**Background**

We sell linear-motion modules from a catalogue to small workshops and machine builders. They want to automate loading and pick-and-place without designing the axes themselves. They ask for a two-axis rack-and-pinion gantry, one axis horizontal and one vertical, sold as bare mechanics. The buyer adds motors, switches, cables and tool. We expect to sell 300 a year.

**Goals**

- Carry 25 kg, tool included.
- Travel at least 550 mm between end stops on each axis.
- With 750 W servos (2.4 N m at 3,000 rpm), give about 540 N horizontally and 1,070 N vertically at the tool, on top of carrying the payload.
- Reach 1.2 m/s horizontally and 0.45 m/s vertically.
- Repeat within 0.2 mm at the tool.
- Fully raised, the tool face must be no lower than the module's mounting face, so that it passes over the work.
- Run 10,000 hours in a dry indoor workshop.
- Allow greasing without dismantling.

**Constraints**

- Size without motors, in any position: 1,100 mm long, 420 mm deep, 1,200 mm high.
- Mass: 80 kg at most.
- Frame: flat, with M6 threads at 200 mm pitch in two rows 153 mm apart, or M8 bolts in two rows 112 mm apart.
- Motors: pilot 70 mm, four M6 on a 90 mm circle, keyed shaft 19 x 40 mm.
- Tools: four M8 on 88 x 30 mm, and two 6 mm pins on the long centre line, 44 mm to one side of the middle and 39 mm to the other.
- Works cost: €2,800 at most.
- We have a general metalworking shop for cutting, machining, forming, welding and assembly. Regional suppliers offer castings, mouldings, profiles, sheet work, gears, heat treatment, coatings and standard drive parts.

---

### What the loads come to

The vertical motor must lift 25 kg and the moving ram, about 11.5 kg, and still give 1,070 N. That is 1,070 + 36.5 × 9.81 = 1,430 N at the rack. The hardest sideways case is 540 N at the tool with the ram fully down.

### A ram that clears the work

| Choice | Taken | Alternative, and why it loses |
|---|---|---|
| Vertical axis | Ram that rises through a housing | Fixed mast with a sliding tool: it always hangs 550 mm or more below the frame |
| Guide rails | On the ram, blocks in the housing | Rails on a column: 550 travel + 269 of blocks makes 819 mm. On the carriage and with the ram down, that spans over 1,400 mm |
| Place of the ram | Behind one flat beam | Between two half beams: the housing is 138.5 deep, which leaves 7 mm a side between the frame's screw rows |
| Vertical gearbox | Facing forward, over the beam | On the back: depth grows to about 476 mm |
| Pinion support | Own bearing beside the teeth | Gearbox shaft alone: 9.5 kN on its front bearing |
| Beam | Extruded, about 10 kg | Milled from a 29 kg solid bar: 19 kg of it becomes chips |

The beam's length is travel, carriage and two bumpers: 624 + 306 + 30 = 960 mm. The ram's is travel, housing with base, bumper block and two bumpers: 635 + 312 + 28 + 30 = 1,005 mm.

### Lifting beside the beam

The ram stands 187 mm behind the beam's middle, and the size 20 rails are 112 mm apart. At rated lift the rear rail carries 1,430 × 243/112 = 3.1 kN, and the front rail is pulled up with 1.7 kN. The housing sits toward the carriage's left end, so the left rear block takes 85% of its rail's load, 2.6 kN. Side thrust at the lowered tool adds 540 × 631/202/2 = 0.8 kN. The block is rated at 17.8 kN.

The base plate bridges from carriage to housing. Alone, at the carriage's rear edge, it sees 1,430 × 94.5 / (166 × 15²/6) = 22 MPa. Two gussets brace the front wall over the same bridge.

### A slender ram

The ram is a hollow 56 x 50 section with a size 15 rail in each side and six blocks. The outer blocks are 208 mm apart. With 540 N at the lowered tool, 852 mm below the housing's middle, a lower block sees (540 × 852/208 + 540/3)/2 = 1.2 kN against 11.4 kN.

Stiffness is the weak side. Below the lowest block's middle 748 mm hangs free, and the bare section has about 530,000 mm⁴. Full side thrust bends it 540 × 748³/(3 × 69,000 × 530,000) = 2 mm. The steel rails help, but I don't count on them. The tool must settle before it places a part; how long that takes with 25 kg is still to be measured. A deeper ram would be stiffer, but heavier to lift.

### Choosing travel per motor turn

- **Horizontal:** 1.2 m/s at 50 turns a second needs at least 24 mm a turn. A module 2 pinion of 20 teeth moves 133.3 mm, so 5:1 gives 26.7 mm, 1.33 m/s and 2.4 × 5 × 0.95/0.0212 = 537 N.
- **Vertical:** the speed needs at least 9 mm a turn. Module 1.5 moves 100 mm, so 10:1 gives 10 mm, 0.5 m/s and 2.4 × 10 × 0.95/0.0159 = 1,430 N. Module 2 at the same ratio would leave only about 720 N at the tool.

Both gearboxes are bought single-stage planetary units of frame 90, with adapters for the specified motor.

The vertical tooth force is 1.6 kN, 59 mm beyond the gearbox's face. A needle bearing round the pinion's hub takes 1.6 × 76/43 = 2.8 kN and leaves the gearbox 1.2 kN. Its 16.6 kN rating gives about 20,000 h at 300 rpm. The horizontal one carries 1.0 kN.

The bearing sits in a nose of the gearbox plate, bored in one set-up with the gearbox's pilot. The plate slides on slots in a guide recess, so bearing, gearbox and pinion move together when two push screws set the backlash.

### Straight seats on extrusions that bow

The beam's foot and the ram's back are faced first. All rail and rack seats are then routed in one set-up from 1 mm of stock. The T-slots under the rails stay as extruded, so they have room round their nut strips. On the beam, the rear rail lies against a shoulder and the front one is set parallel to it.

The side plates stand in 2 mm grooves of the front and rear plates. The left one bears on its grooves' inner flanks, which squares the ram to the beam. The right one has 0.3 mm each way and goes where its blocks put it, so no shims are needed.

### Pieces and processes

At 300 a year the two profiles repay their dies. The plates come from stock without dies or moulds.

| Pieces | Material | Process | What it asks of the shape |
|---|---|---|---|
| Beam, ram | 6063-T6 | Extruded, seats routed, anodised | Constant section |
| Carriage, base, front, rear, side, end, top and tool plates; bumper blocks; adjuster bars | 6061-T6 | Milled, anodised | Flat plates, edge holes drilled in jigs |
| Gussets | 6061-T6 | Laser cut, edges milled, anodised | Rounded window |
| Gearbox plates | 6061-T6 | Milled, bored, anodised | Pilot and bearing seat open to one side |
| Pinions | 16MnCr5 | Turned, hobbed, case hardened, ground | Neck beside the teeth smaller than their root |
| Nut strips, strikers | Mild steel S235 | Sawn, drilled, blackened; strips tapped | Plain bar |

Rails, blocks, racks, gearboxes, needle bearings, bumpers and fasteners are bought. The two props are cut from bought steel threaded rod and turned at one end. One side plate serves both sides, turned upside down.

### End stops and what the buyer adds

Each end has two polyurethane bumpers of 8 J, so 16 J a pair. At 0.5 m/s the horizontal axis, about 63 kg with servos, brings 7.9 J plus 3 J of motor thrust. At full speed it brings 56 J, so the buyer's limit switches must act first. On the vertical axis the rotor adds an estimated 9 J to about 14 J, so the switches must act first there too. With the torque merely cut, 4.6 + 2 + 9 = 15.6 J would remain, too near 16 J on an estimate.

The module has no cables. The beam has a switch slot along each side, the carriage has threads for switch flags, and hoses run down the hollow ram to a hole near the tool. The top plate takes a cable chain's bracket.

### Assembly and service

1. Fit strips, rails, rack and blocks to the beam, then the carriage.
2. Build base, front plate and gussets on the bench and screw them on.
3. Fit rails, blocks, rack, top plate and side plates to the ram. A screw head behind each rail's lower end keeps the blocks on.
4. Lower the ram in, fix the left side plate, then the right, and close the rear.
5. Fit tool plate, bumper blocks and end plates.
6. Bring each drive in clear of its rack, slide it into mesh, set the backlash and clamp.

Long nipples bring the six ram blocks' grease points out through the rear plate.

### Check against the brief

| Target | Verdict |
|---|---|
| 25 kg payload | Met on block loads and lift for a load centred under the ram; sway as above |
| Travel 550 mm | Met: 624 and 635 between bumpers |
| Thrust 540 / 1,070 N | Not shown: 537 and about 1,070 N at an assumed 95% efficiency leave nothing for the guides' friction, which must be measured. Pinions of 18 teeth would add 11% and just keep the speeds |
| Speed 1.2 / 0.45 m/s | Met: 1.33 and 0.5 |
| Repeat within 0.2 mm | To be tested. Backlash is adjustable at the racks only; the gearbox's, 0.006 mm a minute of arc on the horizontal axis, must be specified in the order |
| Tool face raised clear | Met: 31 mm above the mounting face |
| 10,000 h | Hub bearings met; guides, racks and gearboxes to be worked out for a set duty, then tested. Always at full load, the left rear beam block lasts at most (17.8/3.4)³ × 100 = 14,350 km, or 3,300 h at 1.2 m/s |
| Greasing | Ram met. Beam blocks have room for a coupler of 12.5 mm at most, and common ones are about 15: a slimmer one must be found and tested, or the grease points led clear of rail and carriage plate |
| Size | Met: 976 long, 364 deep, 1,056 high with the ram up |
| 80 kg | Met by calculation: about 52 kg |
| Frame, motor, tool | Met: the given patterns are used |
| €2,800 | Not costed: needs suppliers' quotes and shop times before release; extruded profiles and the shared side plate serve it |

Another need stays open. Rails and racks are uncovered, which suits only a clean, dry shop, and the brief says dry, not clean. Covers must be added, or a limit on dust agreed with buyers.

### A loaded ram that can fall

Nothing in the module holds the ram: without a braked motor it sinks onto its upper bumpers, and it must be parked there, or propped, before the drive is loosened. The bumpers won't catch a free fall of the loaded ram: it brings up to 36.5 × 9.81 × 0.635 = 227 J, and a pair takes 16 J.

So the catalogue and the manual require a vertical motor with a spring-applied brake of at least 2.4 N m, as much as its rated torque. The loaded ram needs 36.5 × 9.81 × 0.0159/10 = 0.57 N m.

A loaded ram that can't be lowered to park is propped while the brake holds it. Two M10 threaded rods come in the box, each 670 mm long above a turned 4 mm pin. They go down through two holes in the top plate, and their pins stand in the free threads of the side plates' top edges. A nut on each, run up under the top plate, holds the ram at any height. With the ram fully up, 650 mm of rod stands free and buckles at π² × 210,000 × 218/650² = 1,070 N, so even one rod carries the ram's 358 N. The cable chain's bracket must leave the left hole free. The model has the holes, but not the rods and their nuts.

The fall itself is a miss. Before release, the upper stops must absorb the whole of it within the 635 − 550 = 85 mm of travel to spare, since merely stronger ones would pass the shock on to the carriage's blocks. Even spread evenly over those 85 mm, it takes 227/0.085 = 2.7 kN. The absorbers, their seats on top plate and housing, and the load on the blocks have still to be worked out. The model doesn't have them: its upper stops are the 8 J bumpers.

design.py (build123d, millimetres) builds the pieces and their assembly, and ends with product, the parts list, where each made piece names the folder of its shop programs. Its other words: bodies: what moves as one, the first standing still; joins: how the copies of a body hold; joints: a tree, each at 0 in the pose drawn; holds_by: the pair that keeps a setting, or hand, or load; stops: copies that meet at the end of a range; couples: gears, screws, belts and cables; order: each copy with the way it comes from, and how far; show: about six seconds of the product at work; stands: false if it is held, hung or bolted down; mounted: what a wall, door or bench holds; yearly: how many are made in a year; spec: the ratings, loads, sizes and flows of such a product; tools: tool points with their payload; tolerances: datums, sizes and fits that matter, by piece. Part 1 of 3:

FILE: design.py
"""Two-axis rack-and-pinion gantry: an X beam, a carriage with two planetary gearboxes, and a Z ram. It is sold without motors."""

import math
from collections import namedtuple

from build123d import *


def grid(xs, ys):
    return [(x, y) for y in ys for x in xs]


def both(value, about=0):
    return (about - value, about + value)


def row(count, pitch, about=0):
    return [about + pitch * (k - (count - 1) / 2) for k in range(count)]


def ring_of(count, radius, start=0):
    return [(radius * math.cos(a), radius * math.sin(a)) for a in (math.radians(start + 360 * k / count) for k in range(count))]


# Socket cap screws ISO 4762 and their holes
Thread = namedtuple("Thread", "d pitch core clear head seat key")
M4 = Thread(4, 0.7, 3.3, 4.5, 7, 8, 3)
M5 = Thread(5, 0.8, 4.2, 5.5, 8.5, 9.5, 4)
M6 = Thread(6, 1, 5, 6.6, 10, 11, 5)
M8 = Thread(8, 1.25, 6.8, 9, 13, 15, 6)
RUN_OUT = 2.5  # pitches of core hole under a blind thread
DOWEL_D, PIN_ROOM = 6, 2  # a blind hole is reamed this much past its pin
DOWEL_PRESS, DOWEL_SLIP = 5.98, 6.03  # reamers for the piece that keeps a pin, and for the piece that lifts off it
PIN_SLOT, PIN_SLOT_DEEP = 8, 13  # the second pin of a pair stands in a short slot, so that their pitch is free
LOCK_WASHER, FLAT_WASHER = (6.1, 9.9, 1.6), (6.4, 12, 1.6)  # DIN 7980, ISO 7089
SLIP = 0.02  # off the diameter of pilots, spigots and keyed shafts
EDGE = 0.5  # chamfer round the outlines of the milled plates
CORNER = 3  # chamfer on the plates' corners

# Profile rails and ball blocks to ISO 12090, sizes 20 and 15
Guide = namedtuple("Guide", "width height waist screw hole seat sink top gap block_w block_l steel_l along across deep nipple")
X_GUIDE = Guide(20, 17.5, 14.6, M5, 6, 9.5, 8.5, 30, 4.6, 44, 77.5, 50.5, 36, 32, 6, 12)
Z_GUIDE = Guide(15, 15, 11, M4, 4.5, 7.5, 5.3, 28, 4.3, 34, 61.4, 39.4, 26, 26, 5, 5.5)
CAP_SCREW_HEAD, CAP_SCREW_IN = 5, 7  # the screws of a block's end caps: across, and from its sides
ELBOW, ELBOW_PORT = (9, 12, 9), 7  # a Z block's grease elbow, and the depth of its M6 port
NIPPLE_THREAD, NIPPLE_TUBE, NIPPLE_HEX, NIPPLE_HOLE = 5.5, 58, (7, 3), 7.5  # long nipples DIN 71412 A, out through the rear plate
RAIL_HOLES = row(16, 60)
X_RAIL_L, Z_RAIL_L = 950, 940
X_STRIP, Z_STRIP = (12, 6), (10, 4)  # nut strips, wide and thick

# Helical racks and pinions: right-hand catalogue racks, cut to length, and left-hand pinions
HELIX = math.degrees(math.acos(0.3 * math.pi))  # 19 deg 31' 42": three teeth to ten modules of rack
PRESSURE = 20
BACKLASH = 0.04  # taken off the teeth of rack and pinion each
PINION_TEETH = 20
RACK_SCREW_PITCH, RACK_PIN_OFF = 125, 31
RACK_HOLE_BACK, RACK_SINK = 8, 8  # holes from the rack's back, depth of their counterbores
Rack = namedtuple("Rack", "module side length screws")
X_RACK = Rack(2, 24, 900, row(7, RACK_SCREW_PITCH, 437.5))
Z_RACK = Rack(1.5, 19, 975, row(8, RACK_SCREW_PITCH, 475))


def tooth_pitch(rack):
    return math.pi * rack.module / math.cos(math.radians(HELIX))


def pitch_radius(rack):
    return PINION_TEETH * tooth_pitch(rack) / (2 * math.pi)


def rack_back(rack):
    """From the pitch line to the back."""
    return rack.side - rack.module


def rack_pins(rack):
    """Only the last hole takes a pin, so that steel and aluminium can grow apart."""
    return [rack.screws[0] - RACK_PIN_OFF, rack.screws[-1] + RACK_PIN_OFF]


# Beam: heights from its underside
BEAM_L, BEAM_W, BEAM_H = 960, 174, 64
WALL_T, WALL_CHAMFER = 8, 4
DECK_Z, SEAT_Z = 40, 38
RAIL_Y = 56
RAIL_ROOM = 1  # beside each rail, away from its shoulder
FOLLOWER_PLAY = 0.5  # the front rail is set to the rear one
CHANNEL_Y, FLOOR_Z = 42.5, 12
PAD_Y, PAD_Z = 24, 15  # the rack's seat
SEAT_STOCK = 1  # extruded on the faces that are milled: it covers a bow of 1.5 in a metre
RAIL_SLOT = (7, 3, 13, 6.5, 3.5)  # mouth, lip, width, depth, relief for the screws' tips
FOOT_SLOT = (8.2, 3.5, 16.5, 7.5, 0)  # for M8 slot nuts
SWITCH_SLOT, SWITCH_Z = (6, 1.5, 10, 3.5, 0), 18
MARK_Z, MARK = 3, 1  # groove along the foot
VOID_Y, VOID_Z, VOID = 58.5, 18.5, (22, 7, 2)
MOUNT_HOLES, MOUNT_SEAT_Z = grid(row(5, 200), both(76.5)), 30
END_SCREWS = grid(both(82.5), [54]) + grid(both(76), [9.5])
END_THREAD = 10
X_RACK_BACK = pitch_radius(X_RACK) + rack_back(X_RACK)
X_RACK_PIN = 8

END_W, END_H, END_T, END_CORNER, END_SINK = 175, 75, 8, 1.5, 4.5
NOTCH_H, NOTCH_DEEP, NOTCH_R = 12, 5, 3
END_BUMPERS = grid(both(34.5), [64.5])

# The bumpers are solid polyurethane, moulded onto a steel disc with an M4 stud
BUMPER_D, BUMPER_TIP, BUMPER_H, BUMPER_NOSE = 20, 15, 15, 2.5
BUMPER_DISC, BUMPER_STUD = (18, 1.5), 8

# Carriage plate: places from its middle
CARRIAGE_X = 16
CARRIAGE_L, CARRIAGE_W, CARRIAGE_T = 306, 185, 16
CARRIAGE_Z = SEAT_Z + X_GUIDE.top
X_BLOCKS = grid(both(101), both(RAIL_Y))  # their grease nipples end just inside the plate
X_BLOCK_SCREWS = [p for x, y in X_BLOCKS for p in grid(both(X_GUIDE.along / 2, x), both(X_GUIDE.across / 2, y))]
X_BLOCK_SINK = 9
FLAG_HOLES, FLAG_THREAD = [-88, -73, -53, -38], 8
STRIKER_L, STRIKER_BAR, STRIKER_SCREWS, STRIKER_THREAD = 90, 12, row(3, 34), 9.5  # a bar under each end meets the bumpers' full face
STRIKER_X = (CARRIAGE_L - STRIKER_BAR) / 2
X_DRIVE_X, X_PINION_HOLE = 71, 68
RECESS, RECESS_PLAY = 2, 0.4  # guide recesses of the gearbox plates
X_RACK_X = CARRIAGE_X + X_DRIVE_X + 53 * tooth_pitch(X_RACK)  # its right end, a whole number of teeth from the pinion

# Gearbox plates and adjuster bars
X_PLATE, Z_PLATE = (90, 144, 12), (90, 127, 18)
PLATE_CORNER, PILOT_DEEP = 2, 4
HUB_BEARING, HUB_SEAT = (35, 42, 20), 41.96  # needle bearing HK3520 round each pinion's hub, and its seat, 42 R6
NEEDLE_D, NEEDLE_COUNT, CUP_WALL = 2.5, 36, 1
NOSE_D, NOSE_BORE, NOSE_LIP = 54, 45, (38, 2)  # the nose that carries it behind the plate
X_NOSE, Z_NOSE = 48, 38  # from the gearbox's face to the nose's end
X_PLATE_SCREWS, Z_PLATE_SCREWS = grid(both(34), both(61)), grid(both(30), both(54))
SLOT_W, X_SLOT_L, Z_SLOT_L = M6.clear, 14, 22
SLOT_WASHERS = FLAT_WASHER[2] + LOCK_WASHER[2]
BAR_W, BAR_SINK = 12, 4.5
X_BAR_L, X_BAR_H, Z_BAR_L, Z_BAR_H = 90, 12, 82, 18
BAR_SCREWS, PUSH_SCREWS = both(35.5), both(23)
X_PUSH_L, Z_PUSH_L = 25, 30
X_BAR_Y = (BAR_W - CARRIAGE_W) / 2
X_BAR_THREAD = 10

# Housing: x from its middle, y from the beam's middle, heights from half its height
HOUSING_W, HOUSING_H, WALL = 166, 297, 12
HOUSING_X = (HOUSING_W - CARRIAGE_L) / 2  # on the carriage plate
BASE_T = 15
FRONT_Y, RAM_Y, REAR_Y = 111.5, 187, 238
BASE_SCREWS, BASE_SINK = grid(both(65), row(3, 75)), 6.5
MIDDLE_SCREWS, MIDDLE_SINK = grid([0], row(3, 75)), 10
BASE_DOWELS = grid(both(44), [0])
RAM_WINDOW, RAM_WINDOW_Y = (88, 76, 8), RAM_Y - 8
SIDE_X = 57.5  # middle of a side plate
WALL_ROWS = [-124, -64, 0, 64, 124]
WALL_SCREWS, WALL_SINK = grid(both(SIDE_X), WALL_ROWS), 5.5
EDGE_THREAD, SIDE_THREAD, FOOT_SINK = 13, 15, 6
FRONT_FEET, REAR_FEET, SIDE_FEET = row(3, 50), both(30), (-45, 35)  # screws from below
FRONT_DOWELS, REAR_DOWELS, WALL_DOWEL_DEEP = both(25), [0], 12
GROOVE_DEEP, GROOVE_ROOM = 2, 0.3  # the side plates stand in grooves of the front and rear plates
Z_BLOCK_ROWS = row(3, 104)
Z_BLOCK_SCREWS = [p for z in Z_BLOCK_ROWS for p in grid(both(Z_GUIDE.across / 2), both(Z_GUIDE.along / 2, z))]
Z_BLOCK_SINK = 4.5
LANE_L, LANE_ROOM, LANE_R = 278, 1, 4  # the blocks' seat in a side plate leaves its top edge whole, for the bumper
SIDE_WINDOW, SIDE_WINDOW_X = (21, 48, 3.5), 28.5  # kept 1 clear of the counterbores
SIDE_FRONT, SIDE_REAR = FRONT_Y + WALL - GROOVE_DEEP - RAM_Y, REAR_Y + GROOVE_DEEP - RAM_Y
GUSSET_L, GUSSET_H, GUSSET_TOP, GUSSET_NOSE = 190, 198, 20, 50
GUSSET_RIM, GUSSET_STRUT, GUSSET_R = 24, 17, 7
GUSSET_X = (HOUSING_W - WALL) / 2
GUSSET_FEET, GUSSET_BACKS = row(3, 70, 100), row(3, 75, 100)
Z_RACK_BACK = -22  # from the ram's middle
Z_DRIVE = (Z_RACK_BACK + rack_back(Z_RACK) + pitch_radius(Z_RACK), 70)
Z_PINION_HOLE = 66
Z_RECESS_X, Z_RECESS_R = (-47, 70), 4
Z_BAR_AT = (GUSSET_X, Z_DRIVE[1] + (Z_PLATE[1] - Z_BAR_L) / 2)

# Ram: heights from its lower end
RAM_W, RAM_D, RAM_L = 56, 50, 1005
RAM_Z = -402.5
RAM_SEAT_X, RAM_RACK_SEAT = 25, 2
RAM_SLOT = (6, 2, 12, 5, 1)  # mouth, lip, width, depth, relief: it follows the extrusion's bow, and leaves the screws room in the straight seat
RAM_VOID, RAM_RIB = (30, 28, 2), (-9, -7)  # the rib takes the rack's screws
Z_RAIL_Z, Z_RACK_TOP = 515, 1000
RACK_THREAD, Z_RACK_PIN = 10.5, 7
RAM_END_SCREWS, RAM_END_THREAD = grid(both(21.5), both(18.5)), 14
RAM_DOWELS, RAM_DOWEL_DEEP = grid([6], both(19.5)), 9
KEEPER_AT = (16, 52)  # a screw head behind each rail's foot keeps the blocks on while the slide hangs free
HOSE_HOLE, HOSE_AT, HOSE_DEEP = 18, (16, 31), 17
CAP_L, CAP_W, CAP_T, CAP_SINK = 136, 86, 10, 6.5
CAP_HOLE = 20  # hose way into the ram
TOP_BUMPERS, FOOT_BUMPERS = grid(both(SIDE_X), [0]), grid(both(54), [0])  # the upper pair lands on the middle of the side plates
CHAIN_HOLES = grid([-57], both(24))  # for a cable chain's bracket
PROP_HOLE, PROP_HOLES = 11, grid(both(SIDE_X), [SIDE_FEET[1]])  # M10 service props pass through and stand in the side plates' free top threads
TOOL_SCREWS, TOOL_DOWELS = grid(both(44), both(15)), [(-44, 0), (39, 0)]  # one pin is offset, so a tool fits one way
STOP_L, STOP_H, STOP_SINK, STOP_THREAD = 31, 28, 10, 11
STOP_SCREWS = grid(both(12), [16.5])
STOP_BUMPER, STOP_BUMPER_THREAD = FOOT_BUMPERS[1][0] - RAM_W / 2, 10

# Planetary gearbox, frame 90: heights from its output face. Pilot 80, holes on 100; motor pilot 70, holes on 90, shaft 19
GEARBOX_D, FLANGE = 85, (88, 118)  # a square's side, and the circle that clips its corners
X_ADAPTER, Z_ADAPTER = (86, 116), (90, 120)
FLANGE_T, RING_Z, INPUT_Z, ADAPTER_Z, CONE_Z, MOTOR_Z = 9, 31, 58, 75, 88, 108
PILOT_D, PILOT_H, FLANGE_SCREWS = 80, 3, ring_of(4, 50, 45)
MOTOR_PILOT, MOTOR_SCREWS, MOTOR_THREAD, MOTOR_SHAFT = 70, ring_of(4, 45, 45), 12, 19
ADAPTER_FLOOR, ADAPTER_HOLE, ADAPTER_SCREWS, ADAPTER_SINK = 10, 46, ring_of(4, 29, 45), 5
SPIGOT_D, SPIGOT_H = 67, 2
PLUG_D, PLUG_OFF, PLUG_Z = 11, 14, 97
PLUG_RIB = 0.3
HUB_D, HUB_Z, HUB_SLIT = 41, (78, 102), 1.5
CLAMP_JAW = 6  # from the slit's middle to the clamp screw's head; the screw passes clear through this jaw
HUB_DEEP = 42  # bore and keyway under the motor's face, for shafts to 19 x 40
SHAFT_D, SHAFT_SHOULDER, SHAFT_END, SHAFT_THREAD = 20, -4, -40, 16
SHAFT_GRIP = 0.01  # the shaft is k6, and the pinion is drawn onto it without play
KEY, KEY_SEAT, KEY_Z = (6, 6, 20), 3.5, -18  # parallel key DIN 6885
SPACER = (20, 28, 2)  # shim ring DIN 988
BEARING, SUN_BEARING = (25, 47, 12), (30, 47, 9)  # 6005 and 6906
OUTPUT_BEARINGS, INPUT_BEARING = (4, 18), 60
BEARING_SPACER = (BEARING[0], 32, OUTPUT_BEARINGS[1] - OUTPUT_BEARINGS[0] - BEARING[2])
BORE_CLIP, SHAFT_CLIP, SUN_CLIP = (42, 49.5, 1.75), (23.9, 30, 1.2), (28.6, 35.5, 1.5)  # circlips DIN 472 and DIN 471 in their grooves
BORE_CLIP_Z = (OUTPUT_BEARINGS[0] + BEARING[2], INPUT_BEARING + SUN_BEARING[2])
SHAFT_CLIP_Z, SUN_CLIP_Z = OUTPUT_BEARINGS[0] - SHAFT_CLIP[2], INPUT_BEARING - SUN_CLIP[2]
SEAL, INPUT_SEAL, INPUT_SEAL_Z, LIP_GRIP = (25, 42, 5), (35, 47, 5), 72, 0.2
RING_PILOT = (60, 68, 2)  # a spigot of each housing centres the ring gear
CARRIER_D, CARRIER_Z, CHEEK_T, POST_D, POST_R = 56, 32, 4.5, 7, 22.5
PLANET_Z, PLANET_W, NEEDLES, THRUST_WASHER = 37.5, 13, (8, 11), (8.2, 16, 1)
PLANET_PIN = 2 * CHEEK_T + PLANET_W + 2 * THRUST_WASHER[2]
TIE_SCREWS, TIE_L, TIE_Z = ring_of(4, 37.5), 45, 68
Stage = namedtuple("Stage", "module sun planet ring shift")
X_STAGE, Z_STAGE = Stage(0.9, 18, 27, 72, 0), Stage(0.6, 12, 48, 108, 0.35)  # 5:1 and 10:1

# Pinions: heights from the middle of the rack's face
X_FACE_Z = CARRIAGE_Z + CARRIAGE_T - RECESS + X_PLATE[2]
Z_FACE_Y = FRONT_Y + RECESS - Z_PLATE[2]
X_MESH = X_FACE_Z - PAD_Z - X_RACK.side / 2  # from the gearbox's face
Z_MESH = RAM_Y - RAM_D / 2 + RAM_RACK_SEAT - Z_RACK.side / 2 - Z_FACE_Y
HUB_FACE = SHAFT_SHOULDER - SPACER[2]
Pinion = namedtuple("Pinion", "rack mesh low high hub_l neck_d screw_l")
X_PINION = Pinion(X_RACK, X_MESH, -10, 12, 42, 34, 40)
Z_PINION = Pinion(Z_RACK, Z_MESH, -5.5, 9.5, 30, 27.5, 30)
BORE_FIT, BORE_RELIEF, BORE_DEEP = 24, (26.5, 3), 35  # ground length, chip groove, depth in all
BORE_CLEAR, KEYWAY_TO, CENTRE_GRIP = 20.5, 12.8, 12


def pinion_seat(pinion):
    """Height of the centre screw's seat."""
    return pinion.mesh + SHAFT_END + CENTRE_GRIP - pinion.screw_l


def orbit(stage):
    return stage.module * (stage.sun + stage.planet) / 2


# Shared features

def tapped(thread, depth=None):
    """A tapped hole at the current locations: through, or blind with its core hole below."""
    Hole(thread.d / 2, depth)
    if depth:
        Hole(thread.core / 2, depth + RUN_OUT * thread.pitch)


def cap_seat(thread, sink):
    CounterBoreHole(thread.clear / 2, thread.seat / 2, sink)


def above(points, z):
    return [Pos(x, y, z) for x, y in points]


def below(points, z=0):
    return [Pos(x, y, z) * Rot(180, 0, 0) for x, y in points]


def facing(normal, points):
    return [Plane(p, z_dir=normal).location for p in points]


def clipped(x0, x1, y0, y1, corner):
    """A rectangle with chamfered corners, anticlockwise."""
    c = corner
    return [(x0 + c, y0), (x1 - c, y0), (x1, y0 + c), (x1, y1 - c), (x1 - c, y1), (x0 + c, y1), (x0, y1 - c), (x0, y0 + c)]


def centred(length, width, corner):
    return clipped(-length / 2, length / 2, -width / 2, width / 2, corner)


def profile(outline):
    """A face from corners (x, y) or (x, y, radius)."""
    with BuildSketch() as sketch:
        Polygon(*[p[:2] for p in outline], align=None)
        for x, y, radius in (p for p in outline if len(p) > 2):
            fillet(sketch.vertices().sort_by_distance((x, y, 0))[0], radius)
    return sketch.sketch


def plate(outline, thickness, window=None):
    """A plate on z = 0 with the edges of both faces chamfered."""
    with BuildPart() as blank:
        with BuildSketch():
            add(profile(outline))
            if window:
                add(profile(window), mode=Mode.SUBTRACT)
        extrude(amount=thickness)
        levels = blank.edges().group_by(Axis.Z)
        chamfer(levels[0] + levels[-1], EDGE)
    return blank.part


def rounded(size, x=0, y=0):
    """Corners of a window (length, width, radius) about x, y."""
    a, b, r = size[0] / 2, size[1] / 2, size[2]
    return [(x - a, y - b, r), (x + a, y - b, r), (x + a, y + b, r), (x - a, y + b, r)]


def pin_slot(place, z, angle):
    with BuildSketch(Plane.XY.offset(z)) as sketch:
        with Locations(place):
            SlotOverall(PIN_SLOT, DOWEL_SLIP, rotation=angle)
    return sketch.sketch


def t_slot(slot, proud=2):
    """A T-slot that sinks from y = 0 toward -y."""
    mouth, lip, width, depth, relief = slot
    with BuildSketch() as sketch:
        with Locations((0, proud)):
            Rectangle(mouth, proud + lip + depth + relief, align=(Align.CENTER, Align.MAX))
        with Locations((0, -lip)):
            RectangleRounded(width, depth, 0.4, align=(Align.CENTER, Align.MAX))
    return sketch.sketch


def turned(outline):
    """A solid of revolution about z from corners (radius, z)."""
    with BuildPart() as body:
        with BuildSketch(Plane.XZ):
            Polygon(*outline, align=None)
        revolve(axis=Axis.Z)
    return body.part


def involute_gear(teeth, radius, pressure, thickness, root, tip, points=5):
    """A gear's section with a tooth on +x; thickness is the tooth's on the pitch circle."""
    base = radius * math.cos(pressure)
    roll = lambda r: math.tan(math.acos(min(base / r, 1))) - math.acos(min(base / r, 1))
    start = max(base, root)
    flank = [(r, thickness / (2 * radius) + roll(radius) - roll(r)) for r in (start + (tip - start) * (k / (points - 1)) ** 1.5 for k in range(points))]
    at = lambda r, a: Vector(r * math.cos(a), r * math.sin(a))
    edges, step, foot = [], 2 * math.pi / teeth, flank[0][1]
    for turn in (k * step for k in range(teeth)):
        for side in (-1, 1):
            curve = [at(r, turn + side * a) for r, a in flank]
            edges.append(Edge.make_three_point_arc(*curve) if points == 3 else Edge.make_spline(curve))
            if start > root:
                edges.append(Edge.make_line(at(root, turn + side * foot), curve[0]))
        edges.append(Edge.make_three_point_arc(at(tip, turn - flank[-1][1]), at(tip, turn), at(tip, turn + flank[-1][1])))
        edges.append(Edge.make_three_point_arc(at(root, turn + foot), at(root, turn + step / 2), at(root, turn + step - foot)))
    return Face(Wire(edges))


# Beam

def beam_section(stock=0):
    """The extrusion, with stock on its foot and on the seats of rails and rack."""
    half, wall, rail = BEAM_W / 2, BEAM_W / 2 - WALL_T, X_GUIDE.width / 2
    outer, seat = RAIL_Y + rail + RAIL_ROOM, SEAT_Z + stock

    def side(shoulder):
        return [(half, -stock), (half, BEAM_H - WALL_CHAMFER), (half - WALL_CHAMFER, BEAM_H), (wall, BEAM_H), (wall, DECK_Z),
                (outer - stock, DECK_Z), (outer - stock, seat), (shoulder + stock, seat), (shoulder + stock, DECK_Z)]

    channel = [(X_RACK_BACK - stock, DECK_Z), (X_RACK_BACK - stock, PAD_Z + stock), (PAD_Y, PAD_Z + stock), (PAD_Y, FLOOR_Z), (-CHANNEL_Y, FLOOR_Z), (-CHANNEL_Y, DECK_Z)]
    with BuildSketch() as section:
        Polygon(*side(RAIL_Y - rail), *channel, *[(-y, z) for y, z in side(RAIL_Y - rail - FOLLOWER_PLAY)][::-1], align=None)
        for s in (-1, 1):
            with Locations((s * RAIL_Y, SEAT_Z)):
                add(t_slot(RAIL_SLOT), mode=Mode.SUBTRACT)
            with Locations(Location((s * RAIL_Y, 0), 180)):
                add(t_slot(FOOT_SLOT), mode=Mode.SUBTRACT)
            with Locations(Location((s * half, SWITCH_Z), -s * 90)):
                add(t_slot(SWITCH_SLOT), mode=Mode.SUBTRACT)
            with Locations((s * half, MARK_Z)):
                RegularPolygon(MARK, 4, mode=Mode.SUBTRACT)
            with Locations((s * VOID_Y, VOID_Z)):
                RectangleRounded(*VOID, mode=Mode.SUBTRACT)
    return section.sketch


BEAM_RACK_SCREWS = grid([X_RACK_X - x for x in X_RACK.screws[::-1]], [X_RACK_BACK - RACK_HOLE_BACK])
# A rack's pin hole is reamed through rack and seat once the rack is aligned; beam and ram carry it beforehand
BEAM_RACK_PINS = grid([X_RACK_X - x for x in rack_pins(X_RACK)[-1:]], [X_RACK_BACK - RACK_HOLE_BACK])


def make_beam():
    with BuildPart() as beam:
        extrude(Plane.YZ * beam_section(), amount=BEAM_L / 2, both=True)
        with Locations(*above(MOUNT_HOLES, BEAM_H)):  # the counterbores leave scallops in the walls
            cap_seat(M6, BEAM_H - MOUNT_SEAT_Z)
        with Locations(*above(BEAM_RACK_SCREWS, PAD_Z)):
            tapped(M6)
        with Locations(*above(BEAM_RACK_PINS, PAD_Z)):
            Hole(DOWEL_PRESS / 2, X_RACK_PIN + PIN_ROOM)
        for s in (-1, 1):
            with Locations(*facing((s, 0, 0), [(s * BEAM_L / 2, y, z) for y, z in END_SCREWS])):
                tapped(M4, END_THREAD)
    return beam.part


def end_plate_outline():
    a, b, (low, high) = END_W / 2, END_W / 2 - NOTCH_DEEP, both(NOTCH_H / 2, SWITCH_Z)
    right = [(a - END_CORNER, 0), (a, END_CORNER), (a, low), (b, low, NOTCH_R), (b, high, NOTCH_R), (a, high), (a, END_H - END_CORNER), (a - END_CORNER, END_H)]
    return right + [(-p[0], *p[1:]) for p in right[::-1]]


def make_end_plate():
    with BuildPart() as end:
        add(plate(end_plate_outline(), END_T))
        with Locations(*above(END_SCREWS, END_T)):
            cap_seat(M4, END_SINK)
        with Locations(*above(END_BUMPERS, END_T)):
            tapped(M4)
    return end.part


def nut_strip(size, length, thread):
    with BuildPart() as strip:
        Box(length, *size, align=(Align.CENTER, Align.CENTER, Align.MAX))
        with Locations(*grid(RAIL_HOLES, [0])):
            tapped(thread)
    return strip.part


def make_x_nut_strip():
    return nut_strip(X_STRIP, X_RAIL_L, X_GUIDE.screw)


def make_z_nut_strip():
    return nut_strip(Z_STRIP, Z_RAIL_L, Z_GUIDE.screw)


# Pinions

def helical_pinion(pinion):
    """Its keyed hub is the inner race of a needle bearing, which takes the tooth force close behind the teeth."""
    m, radius, top = pinion.rack.module, pitch_radius(pinion.rack), pinion.mesh + HUB_FACE
    pressure = math.atan(math.tan(math.radians(PRESSURE)) / math.cos(math.radians(HELIX)))
    twist = -math.degrees(math.tan(math.radians(HELIX)) / radius)  # degrees a millimetre, left hand
    section = involute_gear(PINION_TEETH, radius, pressure, tooth_pitch(pinion.rack) / 2 - BACKLASH, radius - 1.25 * m, radius + m)
    hub, neck, bore, step, width = HUB_BEARING[0] / 2, pinion.neck_d / 2, SHAFT_D / 2, top - pinion.hub_l, pinion.high - pinion.low
    relief, fit_end = BORE_RELIEF[0] / 2, top - BORE_FIT
    with BuildPart() as gear:
        add(Solid.extrude_linear_with_rotation(Pos(0, 0, pinion.low) * Rot(0, 0, twist * pinion.low) * section, (0, 0, pinion.low), (0, 0, width), twist * width))
        add(turned([(0, pinion.high), (neck, pinion.high), (neck, step), (hub, step), (hub, top - EDGE), (hub - EDGE, top), (0, top)]))
        add(turned([(0, top), (0, top - BORE_DEEP), (BORE_CLEAR / 2, top - BORE_DEEP), (BORE_CLEAR / 2, fit_end - BORE_RELIEF[1]), (relief, fit_end - BORE_RELIEF[1]),
                    (relief, fit_end), (bore, fit_end), (bore, top - EDGE), (bore + EDGE, top)]), mode=Mode.SUBTRACT)
        with Locations((0, 0, fit_end)):
            Box(KEYWAY_TO, KEY[0], BORE_FIT, align=(Align.MIN, Align.CENTER, Align.MIN), mode=Mode.SUBTRACT)
        with Locations(*below([(0, 0)], pinion.low)):
            cap_seat(M6, pinion_seat(pinion) - pinion.low)
    return gear.part


def make_x_pinion():
    return helical_pinion(X_PINION)


def make_z_pinion():
    return helical_pinion(Z_PINION)


# Carriage and housing

CARRIAGE_OUTLINE = centred(CARRIAGE_L, CARRIAGE_W, CORNER)
CARRIAGE_BASE_SCREWS = [(HOUSING_X + x, y) for x, y in BASE_SCREWS + MIDDLE_SCREWS]
CARRIAGE_DOWELS = [(HOUSING_X + x, y) for x, y in BASE_DOWELS]
CARRIAGE_PLATE_SCREWS = [(X_DRIVE_X + x, y) for x, y in X_PLATE_SCREWS]
CARRIAGE_BAR_SCREWS = [(X_DRIVE_X + x, X_BAR_Y) for x in BAR_SCREWS]
CARRIAGE_STRIKER_SCREWS = grid(both(STRIKER_X), STRIKER_SCREWS)
CARRIAGE_FLAGS = [(x, -CARRIAGE_W / 2, CARRIAGE_T / 2) for x in FLAG_HOLES]


def make_carriage_plate():
    with BuildPart() as carriage:
        add(plate(CARRIAGE_OUTLINE, CARRIAGE_T))
        with Locations((X_DRIVE_X, 0, CARRIAGE_T)):
            Box(X_PLATE[0] + RECESS_PLAY, CARRIAGE_W, 2 * RECESS, mode=Mode.SUBTRACT)
            Hole(X_PINION_HOLE / 2)
        with Locations(*above(X_BLOCK_SCREWS, CARRIAGE_T)):
            cap_seat(M5, X_BLOCK_SINK)
        with Locations(*above(CARRIAGE_BASE_SCREWS + CARRIAGE_PLATE_SCREWS, CARRIAGE_T)):
            tapped(M6)
        with Locations(*above(CARRIAGE_DOWELS[1:], CARRIAGE_T)):
            Hole(DOWEL_SLIP / 2)
        extrude(pin_slot(CARRIAGE_DOWELS[0], CARRIAGE_T, 0), amount=-PIN_SLOT_DEEP, mode=Mode.SUBTRACT)
        with Locations(*below(CARRIAGE_STRIKER_SCREWS)):
            tapped(M6, STRIKER_THREAD)
        with Locations(*above(CARRIAGE_BAR_SCREWS, CARRIAGE_T - RECESS)):
            tapped(M4, X_BAR_THREAD)
        with Locations(*facing((0, -1, 0), CARRIAGE_FLAGS)):  # for the buyer's switch flags
            tapped(M4, FLAG_THREAD)
    return carriage.part


def make_x_striker():
    with BuildPart() as striker:
        Box(STRIKER_BAR, STRIKER_L, STRIKER_BAR, align=(Align.CENTER, Align.CENTER, Align.MAX))
        with Locations(*grid([0], STRIKER_SCREWS)):
            Hole(M6.clear / 2)
    return striker.part


BASE_OUTLINE = clipped(*both(HOUSING_W / 2), -CARRIAGE_W / 2, REAR_Y + WALL, CORNER)[:3] + clipped(*both(HOUSING_W / 2), 0, REAR_Y + WALL, EDGE)[3:7] + [(-HOUSING_W / 2, CORNER - CARRIAGE_W / 2)]
BASE_WINDOW = rounded(RAM_WINDOW, 0, RAM_WINDOW_Y)
BASE_FRONT_FEET = grid(FRONT_FEET, [FRONT_Y + WALL / 2])
BASE_GUSSET_FEET = grid(both(GUSSET_X), [FRONT_Y - u for u in GUSSET_FEET])
BASE_SIDE_FEET = grid(both(SIDE_X), [RAM_Y + u for u in SIDE_FEET])
BASE_REAR_FEET = grid(REAR_FEET, [REAR_Y + WALL / 2])
BASE_FEET = BASE_GUSSET_FEET + BASE_FRONT_FEET + BASE_SIDE_FEET + BASE_REAR_FEET
BASE_FRONT_DOWELS = grid(FRONT_DOWELS, [FRONT_Y + WALL / 2])
BASE_REAR_DOWELS = grid(REAR_DOWELS, [REAR_Y + WALL / 2])


def make_base_plate():
    with BuildPart() as base:
        add(plate(BASE_OUTLINE, BASE_T, BASE_WINDOW))
        with Locations(*above(BASE_SCREWS, BASE_T)):
            cap_seat(M6, BASE_SINK)
        with Locations(*above(MIDDLE_SCREWS, BASE_T)):
            cap_seat(M6, MIDDLE_SINK)
        with Locations(*below(BASE_FEET)):
            cap_seat(M5, FOOT_SINK)
        with Locations(*above(BASE_DOWELS, BASE_T)):
            Hole(DOWEL_PRESS / 2)
        with Locations(*above(BASE_FRONT_DOWELS[:1], BASE_T)):
            Hole(DOWEL_SLIP / 2)
        extrude(pin_slot(BASE_FRONT_DOWELS[1], BASE_T, 0), amount=-PIN_SLOT_DEEP, mode=Mode.SUBTRACT)
        extrude(pin_slot(BASE_REAR_DOWELS[0], BASE_T, 90), amount=-PIN_SLOT_DEEP, mode=Mode.SUBTRACT)
    return base.part


WALL_OUTLINE = centred(HOUSING_W, HOUSING_H, EDGE)
Z_RECESS = rounded((Z_RECESS_X[1] - Z_RECESS_X[0], Z_PLATE[1] + RECESS_PLAY, Z_RECESS_R), sum(Z_RECESS_X) / 2, Z_DRIVE[1])
SUNK_SCREWS = [(x, y) for x, y in WALL_SCREWS if x > Z_RECESS_X[0] and abs(y - Z_DRIVE[1]) < Z_PLATE[1] / 2]  # under the gearbox plate
FLUSH_SCREWS = [p for p in WALL_SCREWS if p not in SUNK_SCREWS]
FRONT_GUSSET_SCREWS = grid(both(GUSSET_X), [v - HOUSING_H / 2 for v in GUSSET_BACKS])
FRONT_PLATE_SCREWS = [(Z_DRIVE[0] + x, Z_DRIVE[1] + y) for x, y in Z_PLATE_SCREWS]
FRONT_BAR_SCREWS = [(Z_BAR_AT[0], Z_BAR_AT[1] + v) for v in BAR_SCREWS]
# The left side plate is the master: it lies against its grooves' inner flanks, which square Z to X. The right one has room both ways, and its blocks place it
SIDE_INNER, SIDE_OUTER = both(WALL / 2, SIDE_X)
FRONT_GROOVES = [(-SIDE_OUTER - GROOVE_ROOM, -SIDE_INNER), (SIDE_INNER - GROOVE_ROOM, SIDE_OUTER + GROOVE_ROOM)]
REAR_GROOVES = [(-high, -low) for low, high in FRONT_GROOVES]
# The left blocks have their elbows at the top, the right ones at the bottom
ELBOW_AT = (Z_GUIDE.block_l / 2 + Z_GUIDE.nipple, (Z_GUIDE.top + Z_GUIDE.height) / 2)
REAR_NIPPLES = [(s * (RAM_SEAT_X + ELBOW_AT[1]), z + s * ELBOW_AT[0]) for s in (1, -1) for z in Z_BLOCK_ROWS]


def wall_foot(places):
    """Points on the lower edge of a housing wall."""
    return [(x, -HOUSING_H / 2, WALL / 2) for x in places]


def grooved_wall(grooves):
    with BuildPart() as wall:
        add(plate(WALL_OUTLINE, WALL))
        for low, high in grooves:
            with Locations(((low + high) / 2, 0, 0)):
                Box(high - low, HOUSING_H, 2 * GROOVE_DEEP, mode=Mode.SUBTRACT)
    return wall.part


def make_front_plate():
    with BuildPart() as front:
        add(grooved_wall(FRONT_GROOVES))
        extrude(Plane.XY.offset(WALL) * profile(Z_RECESS), amount=-RECESS, mode=Mode.SUBTRACT)
        with Locations((*Z_DRIVE, WALL)):
            Hole(Z_PINION_HOLE / 2)
        with Locations(*above(FLUSH_SCREWS, WALL), *above(SUNK_SCREWS, WALL - RECESS), *below(FRONT_GUSSET_SCREWS)):
            cap_seat(M5, WALL_SINK)
        with Locations(*above(FRONT_PLATE_SCREWS, WALL)):
            tapped(M6)
        with Locations(*above(FRONT_BAR_SCREWS, WALL)):
            tapped(M4)
        with Locations(*facing((0, -1, 0), wall_foot(FRONT_FEET))):
            tapped(M5, EDGE_THREAD)
        with Locations(*facing((0, -1, 0), wall_foot(FRONT_DOWELS))):
            Hole(DOWEL_PRESS / 2, WALL_DOWEL_DEEP + PIN_ROOM)
    return front.part


def make_rear_plate():
    with BuildPart() as rear:
        add(grooved_wall(REAR_GROOVES))
        with Locations(*above(WALL_SCREWS, WALL)):
            cap_seat(M5, WALL_SINK)
        with Locations(*above(REAR_NIPPLES, WALL)):
            Hole(NIPPLE_HOLE / 2)
        with Locations(*facing((0, -1, 0), wall_foot(REAR_FEET))):
            tapped(M5, EDGE_THREAD)
        with Locations(*facing((0, -1, 0), wall_foot(REAR_DOWELS))):
            Hole(DOWEL_PRESS / 2, WALL_DOWEL_DEEP + PIN_ROOM)
    return rear.part


SIDE_OUTLINE = clipped(SIDE_FRONT, SIDE_REAR, *both(HOUSING_H / 2), EDGE)
SIDE_OPENING = rounded(SIDE_WINDOW, SIDE_WINDOW_X)
SIDE_LANE = rounded((Z_GUIDE.block_w + LANE_ROOM, LANE_L, LANE_R), -LANE_ROOM / 2)
LANE_DEEP = RAM_SEAT_X + Z_GUIDE.top - SIDE_INNER
SIDE_EDGE_HOLES = {(-1, 0, 0): [(SIDE_FRONT, y, WALL / 2) for y in WALL_ROWS], (1, 0, 0): [(SIDE_REAR, y, WALL / 2) for y in WALL_ROWS],
                   (0, -1, 0): wall_foot(SIDE_FEET), (0, 1, 0): [(x, -y, z) for x, y, z in wall_foot(SIDE_FEET)]}


def make_side_plate():
    """The same either way up, so that one piece serves both sides."""
    with BuildPart() as side:
        add(plate(SIDE_OUTLINE, WALL))
        extrude(profile(SIDE_OPENING), amount=WALL, mode=Mode.SUBTRACT)
        extrude(profile(SIDE_LANE), amount=LANE_DEEP, mode=Mode.SUBTRACT)
        with Locations(*above(Z_BLOCK_SCREWS, WALL)):
            cap_seat(M4, Z_BLOCK_SINK)
        for normal, points in SIDE_EDGE_HOLES.items():
            with Locations(*facing(normal, points)):
                tapped(M5, SIDE_THREAD)
    return side.part


GUSSET_OUTLINE = [(0, 0), (GUSSET_L, 0), (GUSSET_L, GUSSET_NOSE), (GUSSET_TOP, GUSSET_H), (0, GUSSET_H)]
GUSSET_EDGE_HOLES = {(0, -1, 0): [(u, 0, WALL / 2) for u in GUSSET_FEET], (-1, 0, 0): [(0, v, WALL / 2) for v in GUSSET_BACKS]}


def gusset_window():
    slope = math.atan2(GUSSET_H - GUSSET_NOSE, GUSSET_L - GUSSET_TOP)
    under_strut = lambda x: GUSSET_H - (x - GUSSET_TOP) * math.tan(slope) - GUSSET_STRUT / math.cos(slope)
    near, far = GUSSET_RIM, GUSSET_L - GUSSET_RIM
    return [(near, GUSSET_RIM, GUSSET_R), (far, GUSSET_RIM, GUSSET_R), (far, under_strut(far), GUSSET_R), (near, under_strut(near), GUSSET_R)]


def make_gusset():
    with BuildPart() as gusset:
        add(plate(GUSSET_OUTLINE, WALL, gusset_window()))
        for normal, points in GUSSET_EDGE_HOLES.items():
            with Locations(*facing(normal, points)):
                tapped(M5, EDGE_THREAD)
    return gusset.part


def hub_seat(nose):
    """Depths of the needle bearing's two ends under the gearbox's face."""
    return nose - NOSE_LIP[1] - HUB_BEARING[2], nose - NOSE_LIP[1]


def gearbox_plate(size, nose, screws, slot_length, slot_angle):
    """It slides toward the rack on four slots, to set the backlash, and takes the pinion's bearing along in line with the gearbox's pilot."""
    top, pilot, bore, seat, lip = size[2], PILOT_D / 2, NOSE_BORE / 2, HUB_SEAT / 2, NOSE_LIP[0] / 2
    floor, mouth, shoulder, end = (top - depth for depth in (PILOT_DEEP, *hub_seat(nose), nose))
    with BuildPart() as mount:
        add(plate(centred(*size[:2], PLATE_CORNER), top))
        add(turned([(0, 0), (0, end), (NOSE_D / 2 - EDGE, end), (NOSE_D / 2, end + EDGE), (NOSE_D / 2, 0)]))
        add(turned([(0, top), (0, end), (lip, end), (lip, shoulder), (seat, shoulder), (seat, mouth - EDGE), (seat + EDGE, mouth),
                    (bore, mouth), (bore, floor), (pilot, floor), (pilot, top - EDGE), (pilot + EDGE, top)]), mode=Mode.SUBTRACT)
        with Locations(*above(FLANGE_SCREWS, top)):
            tapped(M6)
        with BuildSketch():
            with Locations(*screws):
                SlotOverall(slot_length, SLOT_W, rotation=slot_angle)
        extrude(amount=top, mode=Mode.SUBTRACT)
    return mount.part


def make_x_gearbox_plate():
    return gearbox_plate(X_PLATE, X_NOSE, X_PLATE_SCREWS, X_SLOT_L, 90)


def make_z_gearbox_plate():
    return gearbox_plate(Z_PLATE, Z_NOSE, Z_PLATE_SCREWS, Z_SLOT_L, 0)


def push_holes(height):
    return [(x, -BAR_W / 2, height / 2) for x in PUSH_SCREWS]


def adjuster_bar(length, height):
    with BuildPart() as bar:
        add(plate(centred(length, BAR_W, EDGE), height))
        with Locations(*above(grid(BAR_SCREWS, [0]), height)):
            cap_seat(M4, BAR_SINK)
        with Locations(*facing((0, -1, 0), push_holes(height))):
            tapped(M5)
    return bar.part


def make_x_adjuster_bar():
    return adjuster_bar(X_BAR_L, X_BAR_H)


def make_z_adjuster_bar():
    return adjuster_bar(Z_BAR_L, Z_BAR_H)


# Ram

RAM_RAIL_LANE = (-Z_GUIDE.width / 2 - RAIL_ROOM, Z_GUIDE.width / 2)
RAM_RACK_LANE = (Z_RACK_BACK, Z_RACK_BACK + Z_RACK.side + RAIL_ROOM)
RAM_RACK_Y = RAM_RACK_SEAT - RAM_D / 2
RAM_RACK_SCREWS = [(Z_RACK_BACK + RACK_HOLE_BACK, RAM_RACK_Y, Z_RACK_TOP - u) for u in Z_RACK.screws]
RAM_RACK_PINS = [(Z_RACK_BACK + RACK_HOLE_BACK, RAM_RACK_Y, Z_RACK_TOP - u) for u in rack_pins(Z_RACK)[-1:]]


def ram_section(stock=0):
    """The extrusion, with stock on its back and on the seats of rails and rack."""
    with BuildSketch() as section:
        with Locations((0, SEAT_STOCK / 2)):
            RectangleRounded(RAM_W, RAM_D + SEAT_STOCK, 1)
        with Locations((0, RAM_D / 2 + stock)):
            Rectangle(RAM_W, RAM_D, align=(Align.CENTER, Align.MIN), mode=Mode.SUBTRACT)
        (left, front, r), *corners = rounded(RAM_VOID)
        add(profile([(RAM_RIB[0], front, r), *corners, (left, RAM_RIB[1], r), (*RAM_RIB, r)]), mode=Mode.SUBTRACT)
        for s in (-1, 1):
            with Locations((s * RAM_W / 2, sum(RAM_RAIL_LANE) / 2)):
                Rectangle(RAM_W - 2 * (RAM_SEAT_X + stock), RAM_RAIL_LANE[1] - RAM_RAIL_LANE[0] - 2 * stock, mode=Mode.SUBTRACT)
            with Locations(Location((s * RAM_SEAT_X, 0), -s * 90)):
                add(t_slot(RAM_SLOT), mode=Mode.SUBTRACT)
        with Locations((sum(RAM_RACK_LANE) / 2, -RAM_D / 2)):
            Rectangle(RAM_RACK_LANE[1] - RAM_RACK_LANE[0] - 2 * stock, 2 * (RAM_RACK_SEAT - stock), mode=Mode.SUBTRACT)
    return section.sketch


def make_ram():
    with BuildPart() as ram:
        extrude(ram_section(), amount=RAM_L)
        with Locations(*facing((0, -1, 0), RAM_RACK_SCREWS)):
            tapped(M6, RACK_THREAD)
        with Locations(*facing((0, -1, 0), RAM_RACK_PINS)):
            Hole(DOWEL_PRESS / 2, Z_RACK_PIN + PIN_ROOM)
        with Locations(*facing((0, -1, 0), [(HOSE_AT[0], -RAM_D / 2, HOSE_AT[1])])):
            Hole(HOSE_HOLE / 2, HOSE_DEEP)
        for s in (-1, 1):
            with Locations(*facing((s, 0, 0), [(s * RAM_W / 2, y, z) for y, z in (*STOP_SCREWS, KEEPER_AT)])):
                tapped(M5, STOP_THREAD)
        with Locations(*below(RAM_END_SCREWS), *above(RAM_END_SCREWS, RAM_L)):
            tapped(M6, RAM_END_THREAD)
        with Locations(*below(RAM_DOWELS)):
            Hole(DOWEL_PRESS / 2, RAM_DOWEL_DEEP + PIN_ROOM)
    return ram.part


CAP_OUTLINE = centred(CAP_L, CAP_W, CORNER)
TOOL_RAM_DOWELS = [(x, -y) for x, y in RAM_DOWELS]


def make_top_plate():
    with BuildPart() as top:
        add(plate(CAP_OUTLINE, CAP_T))
        with Locations(*above(RAM_END_SCREWS, CAP_T)):
            cap_seat(M6, CAP_SINK)
        with Locations(*above(TOP_BUMPERS + CHAIN_HOLES, CAP_T)):
            tapped(M4)
        with Locations((0, 0, CAP_T)):
            Hole(CAP_HOLE / 2)
        with Locations(*above(PROP_HOLES, CAP_T)):
            Hole(PROP_HOLE / 2)
    return top.part


def make_tool_plate():
    """Its face z = CAP_T takes the tool, whose screws and pins go no deeper than the plate: the bumper blocks stand on the far side."""
    with BuildPart() as tool:
        add(plate(CAP_OUTLINE, CAP_T))
        with Locations(*above(RAM_END_SCREWS, CAP_T)):
            cap_seat(M6, CAP_SINK)
        with Locations(*above(TOOL_SCREWS, CAP_T)):
            tapped(M8)
        with Locations(*above(TOOL_DOWELS, CAP_T)):
            Hole(DOWEL_D / 2)
        with Locations(*above(TOOL_RAM_DOWELS[:1], CAP_T)):
            Hole(DOWEL_SLIP / 2)
        extrude(pin_slot(TOOL_RAM_DOWELS[1], 0, 90), amount=CAP_T, mode=Mode.SUBTRACT)
    return tool.part


STOP_OUTLINE = clipped(*both(RAM_D / 2), 0, STOP_H, EDGE)


def make_bumper_block():
    """It lies against the ram with z = 0."""
    with BuildPart() as block:
        add(plate(STOP_OUTLINE, STOP_L))
        with Locations(*above(STOP_SCREWS, STOP_L)):
            cap_seat(M5, STOP_SINK)
        with Locations(*facing((0, 1, 0), [(0, STOP_H, STOP_BUMPER)])):
            tapped(M4, STOP_BUMPER_THREAD)
    return block.part


# Bought parts

def make_cap_screw(thread, length):
    d, head = thread.d, thread.head / 2
    with BuildPart() as screw:
        add(turned([(0, -length), (0.38 * d, -length), (d / 2, 0.12 * d - length), (d / 2, 0), (head, 0), (head, 0.9 * d), (head - 0.1 * d, d), (0, d)]))
        with BuildSketch(Plane.XY.offset(d)):
            RegularPolygon(thread.key / 2, 6, major_radius=False)
        extrude(amount=-0.55 * d, mode=Mode.SUBTRACT)
    return screw.part


def make_dowel(d, length):
    with BuildPart() as pin:
        Cylinder(d / 2, length, align=(Align.CENTER, Align.CENTER, Align.MIN))
        chamfer(pin.edges().filter_by(GeomType.CIRCLE), d / 10)
    return pin.part


def make_ring(bore, outside, width):
    return turned([(bore / 2, 0), (outside / 2, 0), (outside / 2, width), (bore / 2, width)])


def make_lock_washer():
    """Pressed flat, as it sits under its screw."""
    with BuildPart() as washer:
        add(make_ring(*LOCK_WASHER))
        Box(LOCK_WASHER[1], 0.5, 3 * LOCK_WASHER[2], align=(Align.MIN, Align.CENTER, Align.CENTER), mode=Mode.SUBTRACT)
    return washer.part


def make_key():
    with BuildPart() as key:
        with BuildSketch():
            SlotOverall(KEY[2], KEY[0])
        extrude(amount=KEY[1])
        chamfer(key.edges().group_by(Axis.Z)[0] + key.edges().group_by(Axis.Z)[-1], 0.3)
    return key.part


def make_bumper():
    with BuildPart() as bumper:
        Cone(BUMPER_TIP / 2, BUMPER_D / 2, BUMPER_H, align=(Align.CENTER, Align.CENTER, Align.MAX))
        fillet(bumper.edges().filter_by(GeomType.CIRCLE).sort_by(Axis.Z)[0], BUMPER_NOSE)
        Cylinder(BUMPER_DISC[0] / 2, BUMPER_DISC[1], align=(Align.CENTER, Align.CENTER, Align.MAX), mode=Mode.SUBTRACT)
    return bumper.part


def make_bumper_stud():
    disc, stud = BUMPER_DISC[0] / 2, M4.d / 2
    return turned([(0, -BUMPER_DISC[1]), (disc, -BUMPER_DISC[1]), (disc, 0), (stud, 0), (stud, BUMPER_STUD - EDGE), (stud - EDGE, BUMPER_STUD), (0, BUMPER_STUD)])


def make_needle_cup():
    """Its two lip seals are left out."""
    bore, outside, width = HUB_BEARING
    with BuildPart() as cup:
        add(make_ring(bore + CUP_WALL, outside, width))
        fillet(cup.edges().filter_by(GeomType.CIRCLE).group_by(SortBy.RADIUS)[-1], 0.8 * CUP_WALL)
        with Locations((0, 0, width / 2)):
            Cylinder(outside / 2 - CUP_WALL, width - 2 * CUP_WALL, mode=Mode.SUBTRACT)
    return cup.part


def make_needles():
    pitch, room = (HUB_BEARING[0] + NEEDLE_D) / 2, HUB_BEARING[2] - 2 * CUP_WALL
    with BuildPart() as needles:
        with Locations((0, 0, HUB_BEARING[2] / 2)):
            Cylinder(pitch + NEEDLE_D / 4, room - 0.2)  # the cage
            Cylinder(pitch - NEEDLE_D / 5, room, mode=Mode.SUBTRACT)
            with PolarLocations(pitch, NEEDLE_COUNT):
                Cylinder(NEEDLE_D / 2 - 0.01, room - 1.6)
    return needles.part


def make_long_nipple():
    """Its thread points to -z."""
    tube, foot = M6.d / 2, NIPPLE_TUBE + NIPPLE_HEX[1]
    with BuildPart() as nipple:
        add(turned([(0, -NIPPLE_THREAD), (tube - EDGE, -NIPPLE_THREAD), (tube, EDGE - NIPPLE_THREAD), (tube, foot), (2.45, foot + 1.4), (2.45, foot + 2.8),
                    (3.25, foot + 3.8), (3.25, foot + 4.9), (1.6, foot + 7.5), (0, foot + 7.5)]))
        with BuildSketch(Plane.XY.offset(NIPPLE_TUBE)):
            RegularPolygon(NIPPLE_HEX[0] / 2, 6, major_radius=False)
        extrude(amount=NIPPLE_HEX[1])
        Hole(1)
    return nipple.part


def helical_rack(rack):
    """Along x with its teeth toward +y; the origin is at one end, in a gap, on the pitch line at mid-face."""
    m, pitch, back, half = rack.module, tooth_pitch(rack), rack_back(rack), rack.side / 2
    lean = math.tan(math.radians(HELIX))
    slope = math.tan(math.radians(PRESSURE)) / math.cos(math.radians(HELIX))
    gap = (pitch / 2 + BACKLASH) / 2
    flank = [(gap - 1.25 * m * slope, -1.25 * m), (gap + m * slope, m)]
    gaps = [k * pitch + half * lean for k in range(-3, round(rack.length / pitch) + 4)]
    teeth = [p for x in gaps for p in [(x - u, v) for u, v in flank[::-1]] + [(x + u, v) for u, v in flank]]
    with BuildPart() as bar:
        with BuildSketch(Plane.XY.offset(-half)):
            Polygon((teeth[0][0], -back), (teeth[-1][0], -back), *teeth[::-1], align=None)
        extrude(amount=rack.side * math.hypot(1, lean), dir=(-lean, 0, 1))
        Box(rack.length, 3 * rack.side, 2 * rack.side, align=(Align.MIN, Align.CENTER, Align.CENTER), mode=Mode.INTERSECT)
        with Locations(*above(grid(rack.screws, [RACK_HOLE_BACK - back]), half)):
            cap_seat(M6, RACK_SINK)
        with Locations(*above(grid(rack_pins(rack), [RACK_HOLE_BACK - back]), half)):
            Hole(DOWEL_D / 2)
    return bar.part


def make_x_rack():
    return helical_rack(X_RACK)

def make_z_rack():
    return helical_rack(Z_RACK)


def rail_bar(guide, length, play):
    w, n, h = guide.width / 2 + play, guide.waist / 2 + play, guide.height
    half = [(w, -play), (w, h * 0.45), (n, h * 0.58), (n, h * 0.68), (w, h * 0.8), (w, h * 0.95 + play), (w - h * 0.05, h + play)]
    with BuildPart() as bar:
        with BuildSketch(Plane.YZ):
            Polygon(*half, *[(-y, z) for y, z in half[::-1]], align=None)
        extrude(amount=length / 2, both=True)
    return bar.part


def make_rail(guide, length):
    with BuildPart() as rail:
        add(rail_bar(guide, length, 0))
        with Locations(*above(grid(RAIL_HOLES, [0]), guide.height)):
            CounterBoreHole(guide.hole / 2, guide.seat / 2, guide.sink)
    return rail.part


def block_holes(guide):
    return grid(both(guide.along / 2), both(guide.across / 2))


def ball_block(guide):
    """With its end caps, and the sunk heads of their screws."""
    high = guide.top - guide.gap
    with BuildPart() as block:
        with Locations((0, 0, guide.gap)):
            Box(guide.steel_l, guide.block_w, high, align=(Align.CENTER, Align.CENTER, Align.MIN))
            chamfer(block.edges().filter_by(Axis.X).group_by(Axis.Z)[-1], EDGE)
            Box(guide.block_l, guide.block_w - 1, high - 1, align=(Align.CENTER, Align.CENTER, Align.MIN))
        add(rail_bar(guide, guide.block_l, 0.15), mode=Mode.SUBTRACT)
        with Locations(*above(block_holes(guide), guide.top)):
            Hole(guide.screw.d / 2, guide.deep)
        for s in (-1, 1):
            with Locations(*facing((-s, 0, 0), [(s * guide.block_l / 2, y, guide.top - CAP_SCREW_IN) for y in both(guide.block_w / 2 - CAP_SCREW_IN)])):
                add(make_ring(CAP_SCREW_HEAD, CAP_SCREW_HEAD + 1, 1), mode=Mode.SUBTRACT)
                Cylinder(1, 2, mode=Mode.SUBTRACT)
    return block.part


def make_x_block():
    """With a straight grease nipple toward +x."""
    n = X_GUIDE.nipple
    with BuildPart() as block:
        add(ball_block(X_GUIDE))
        with Locations(Pos(X_GUIDE.block_l / 2, 0, (X_GUIDE.top + X_GUIDE.height) / 2) * Rot(0, 90, 0)):
            add(turned([(0, 0), (4, 0), (4, 0.35 * n), (2.3, 0.4 * n), (2.3, 0.6 * n), (3.2, 0.75 * n), (2, n), (0, n)]))
    return block.part


ELBOW_MOUTH = Plane((ELBOW_AT[0], ELBOW[1] / 2, ELBOW_AT[1]), z_dir=(0, 1, 0)).location


def make_z_block():
    """With a swivel grease elbow at its +x end, whose port looks along +y."""
    with BuildPart() as block:
        add(ball_block(Z_GUIDE))
        with Locations(Pos(Z_GUIDE.block_l / 2, 0, ELBOW_AT[1]) * Rot(0, 90, 0)):
            Cylinder(M6.d / 2, Z_GUIDE.nipple, align=(Align.CENTER, Align.CENTER, Align.MIN))
        with Locations((ELBOW_AT[0], 0, ELBOW_AT[1])):
            Box(*ELBOW)
        with Locations(ELBOW_MOUTH):
            Hole(M6.d / 2, ELBOW_PORT)
    return block.part


def make_output_housing():
    seat, body, pilot, low = BEARING[1] / 2, GEARBOX_D / 2, (PILOT_D - SLIP) / 2, OUTPUT_BEARINGS[0]
    with BuildPart() as housing:
        with BuildSketch():
            Rectangle(FLANGE[0], FLANGE[0])
            Circle(FLANGE[1] / 2, mode=Mode.INTERSECT)
        extrude(amount=FLANGE_T)
        add(turned([(0, -PILOT_H), (pilot - EDGE, -PILOT_H), (pilot, EDGE - PILOT_H), (pilot, 0), (body, 0), (body, RING_Z), (0, RING_Z)]))
        add(turned([(0, -PILOT_H), (SEAL[1] / 2, -PILOT_H), (SEAL[1] / 2, low), (seat, low), (seat, RING_Z), (0, RING_Z)]), mode=Mode.SUBTRACT)
        with Locations((0, 0, BORE_CLIP_Z[0])):
            add(make_ring(*BORE_CLIP), mode=Mode.SUBTRACT)
        with Locations((0, 0, RING_Z)):
            add(make_ring(*RING_PILOT))
        with Locations(*above(FLANGE_SCREWS, FLANGE_T)):
            Hole(M6.clear / 2, FLANGE_T)
        with Locations(*above(TIE_SCREWS, RING_Z)):
            Hole(M4.d / 2, RING_Z - TIE_Z + TIE_L + 2)
    return housing.part


def stage_gear(stage, teeth, shift, addendum, dedendum, thinning):
    m, pressure = stage.module, math.radians(PRESSURE)
    thickness, radius = m * (math.pi / 2 + 2 * shift * math.tan(pressure)) - thinning, m * teeth / 2
    return involute_gear(teeth, radius, pressure, thickness, radius + m * (shift - dedendum), radius + m * (shift + addendum), 3)


def make_ring_gear(stage):
    with BuildPart() as ring:
        with BuildSketch(Plane.XY.offset(RING_Z)):
            Circle(GEARBOX_D / 2)
            add(stage_gear(stage, stage.ring, -stage.shift, 1.25, 0.75, -BACKLASH), rotation=180 / stage.ring * (1 - stage.planet % 2), mode=Mode.SUBTRACT)
            with Locations(*TIE_SCREWS):
                Circle(M4.clear / 2, mode=Mode.SUBTRACT)
        extrude(amount=INPUT_Z - RING_Z)
        with Locations((0, 0, RING_Z), (0, 0, INPUT_Z)):
            Cylinder((RING_PILOT[1] + SLIP) / 2, 2 * RING_PILOT[2] + EDGE, mode=Mode.SUBTRACT)
    return ring.part


def make_input_housing():
    seat, body, spigot, top = SUN_BEARING[1] / 2, GEARBOX_D / 2, (SPIGOT_D - SLIP) / 2, ADAPTER_Z + SPIGOT_H
    with BuildPart() as housing:
        add(turned([(seat - 3, INPUT_Z), (body, INPUT_Z), (body, ADAPTER_Z), (spigot, ADAPTER_Z), (spigot, top - EDGE), (spigot - EDGE, top),
                    (seat, top), (seat, INPUT_BEARING), (seat - 3, INPUT_BEARING)]))
        with Locations((0, 0, BORE_CLIP_Z[1])):
            add(make_ring(*BORE_CLIP), mode=Mode.SUBTRACT)
        with Locations((0, 0, INPUT_Z - RING_PILOT[2])):
            add(make_ring(*RING_PILOT))
        with Locations(*above(TIE_SCREWS, ADAPTER_Z)):
            CounterBoreHole(M4.clear / 2, M4.head / 2 + 0.25, ADAPTER_Z - TIE_Z)
        with Locations(*above(ADAPTER_SCREWS, top)):
            Hole(M5.d / 2, MOTOR_THREAD)
    return housing.part


def plug_places(size):
    return [Plane((s * size[0] / 2, -s * PLUG_OFF, PLUG_Z), z_dir=(s, 0, 0)).location for s in (-1, 1)]
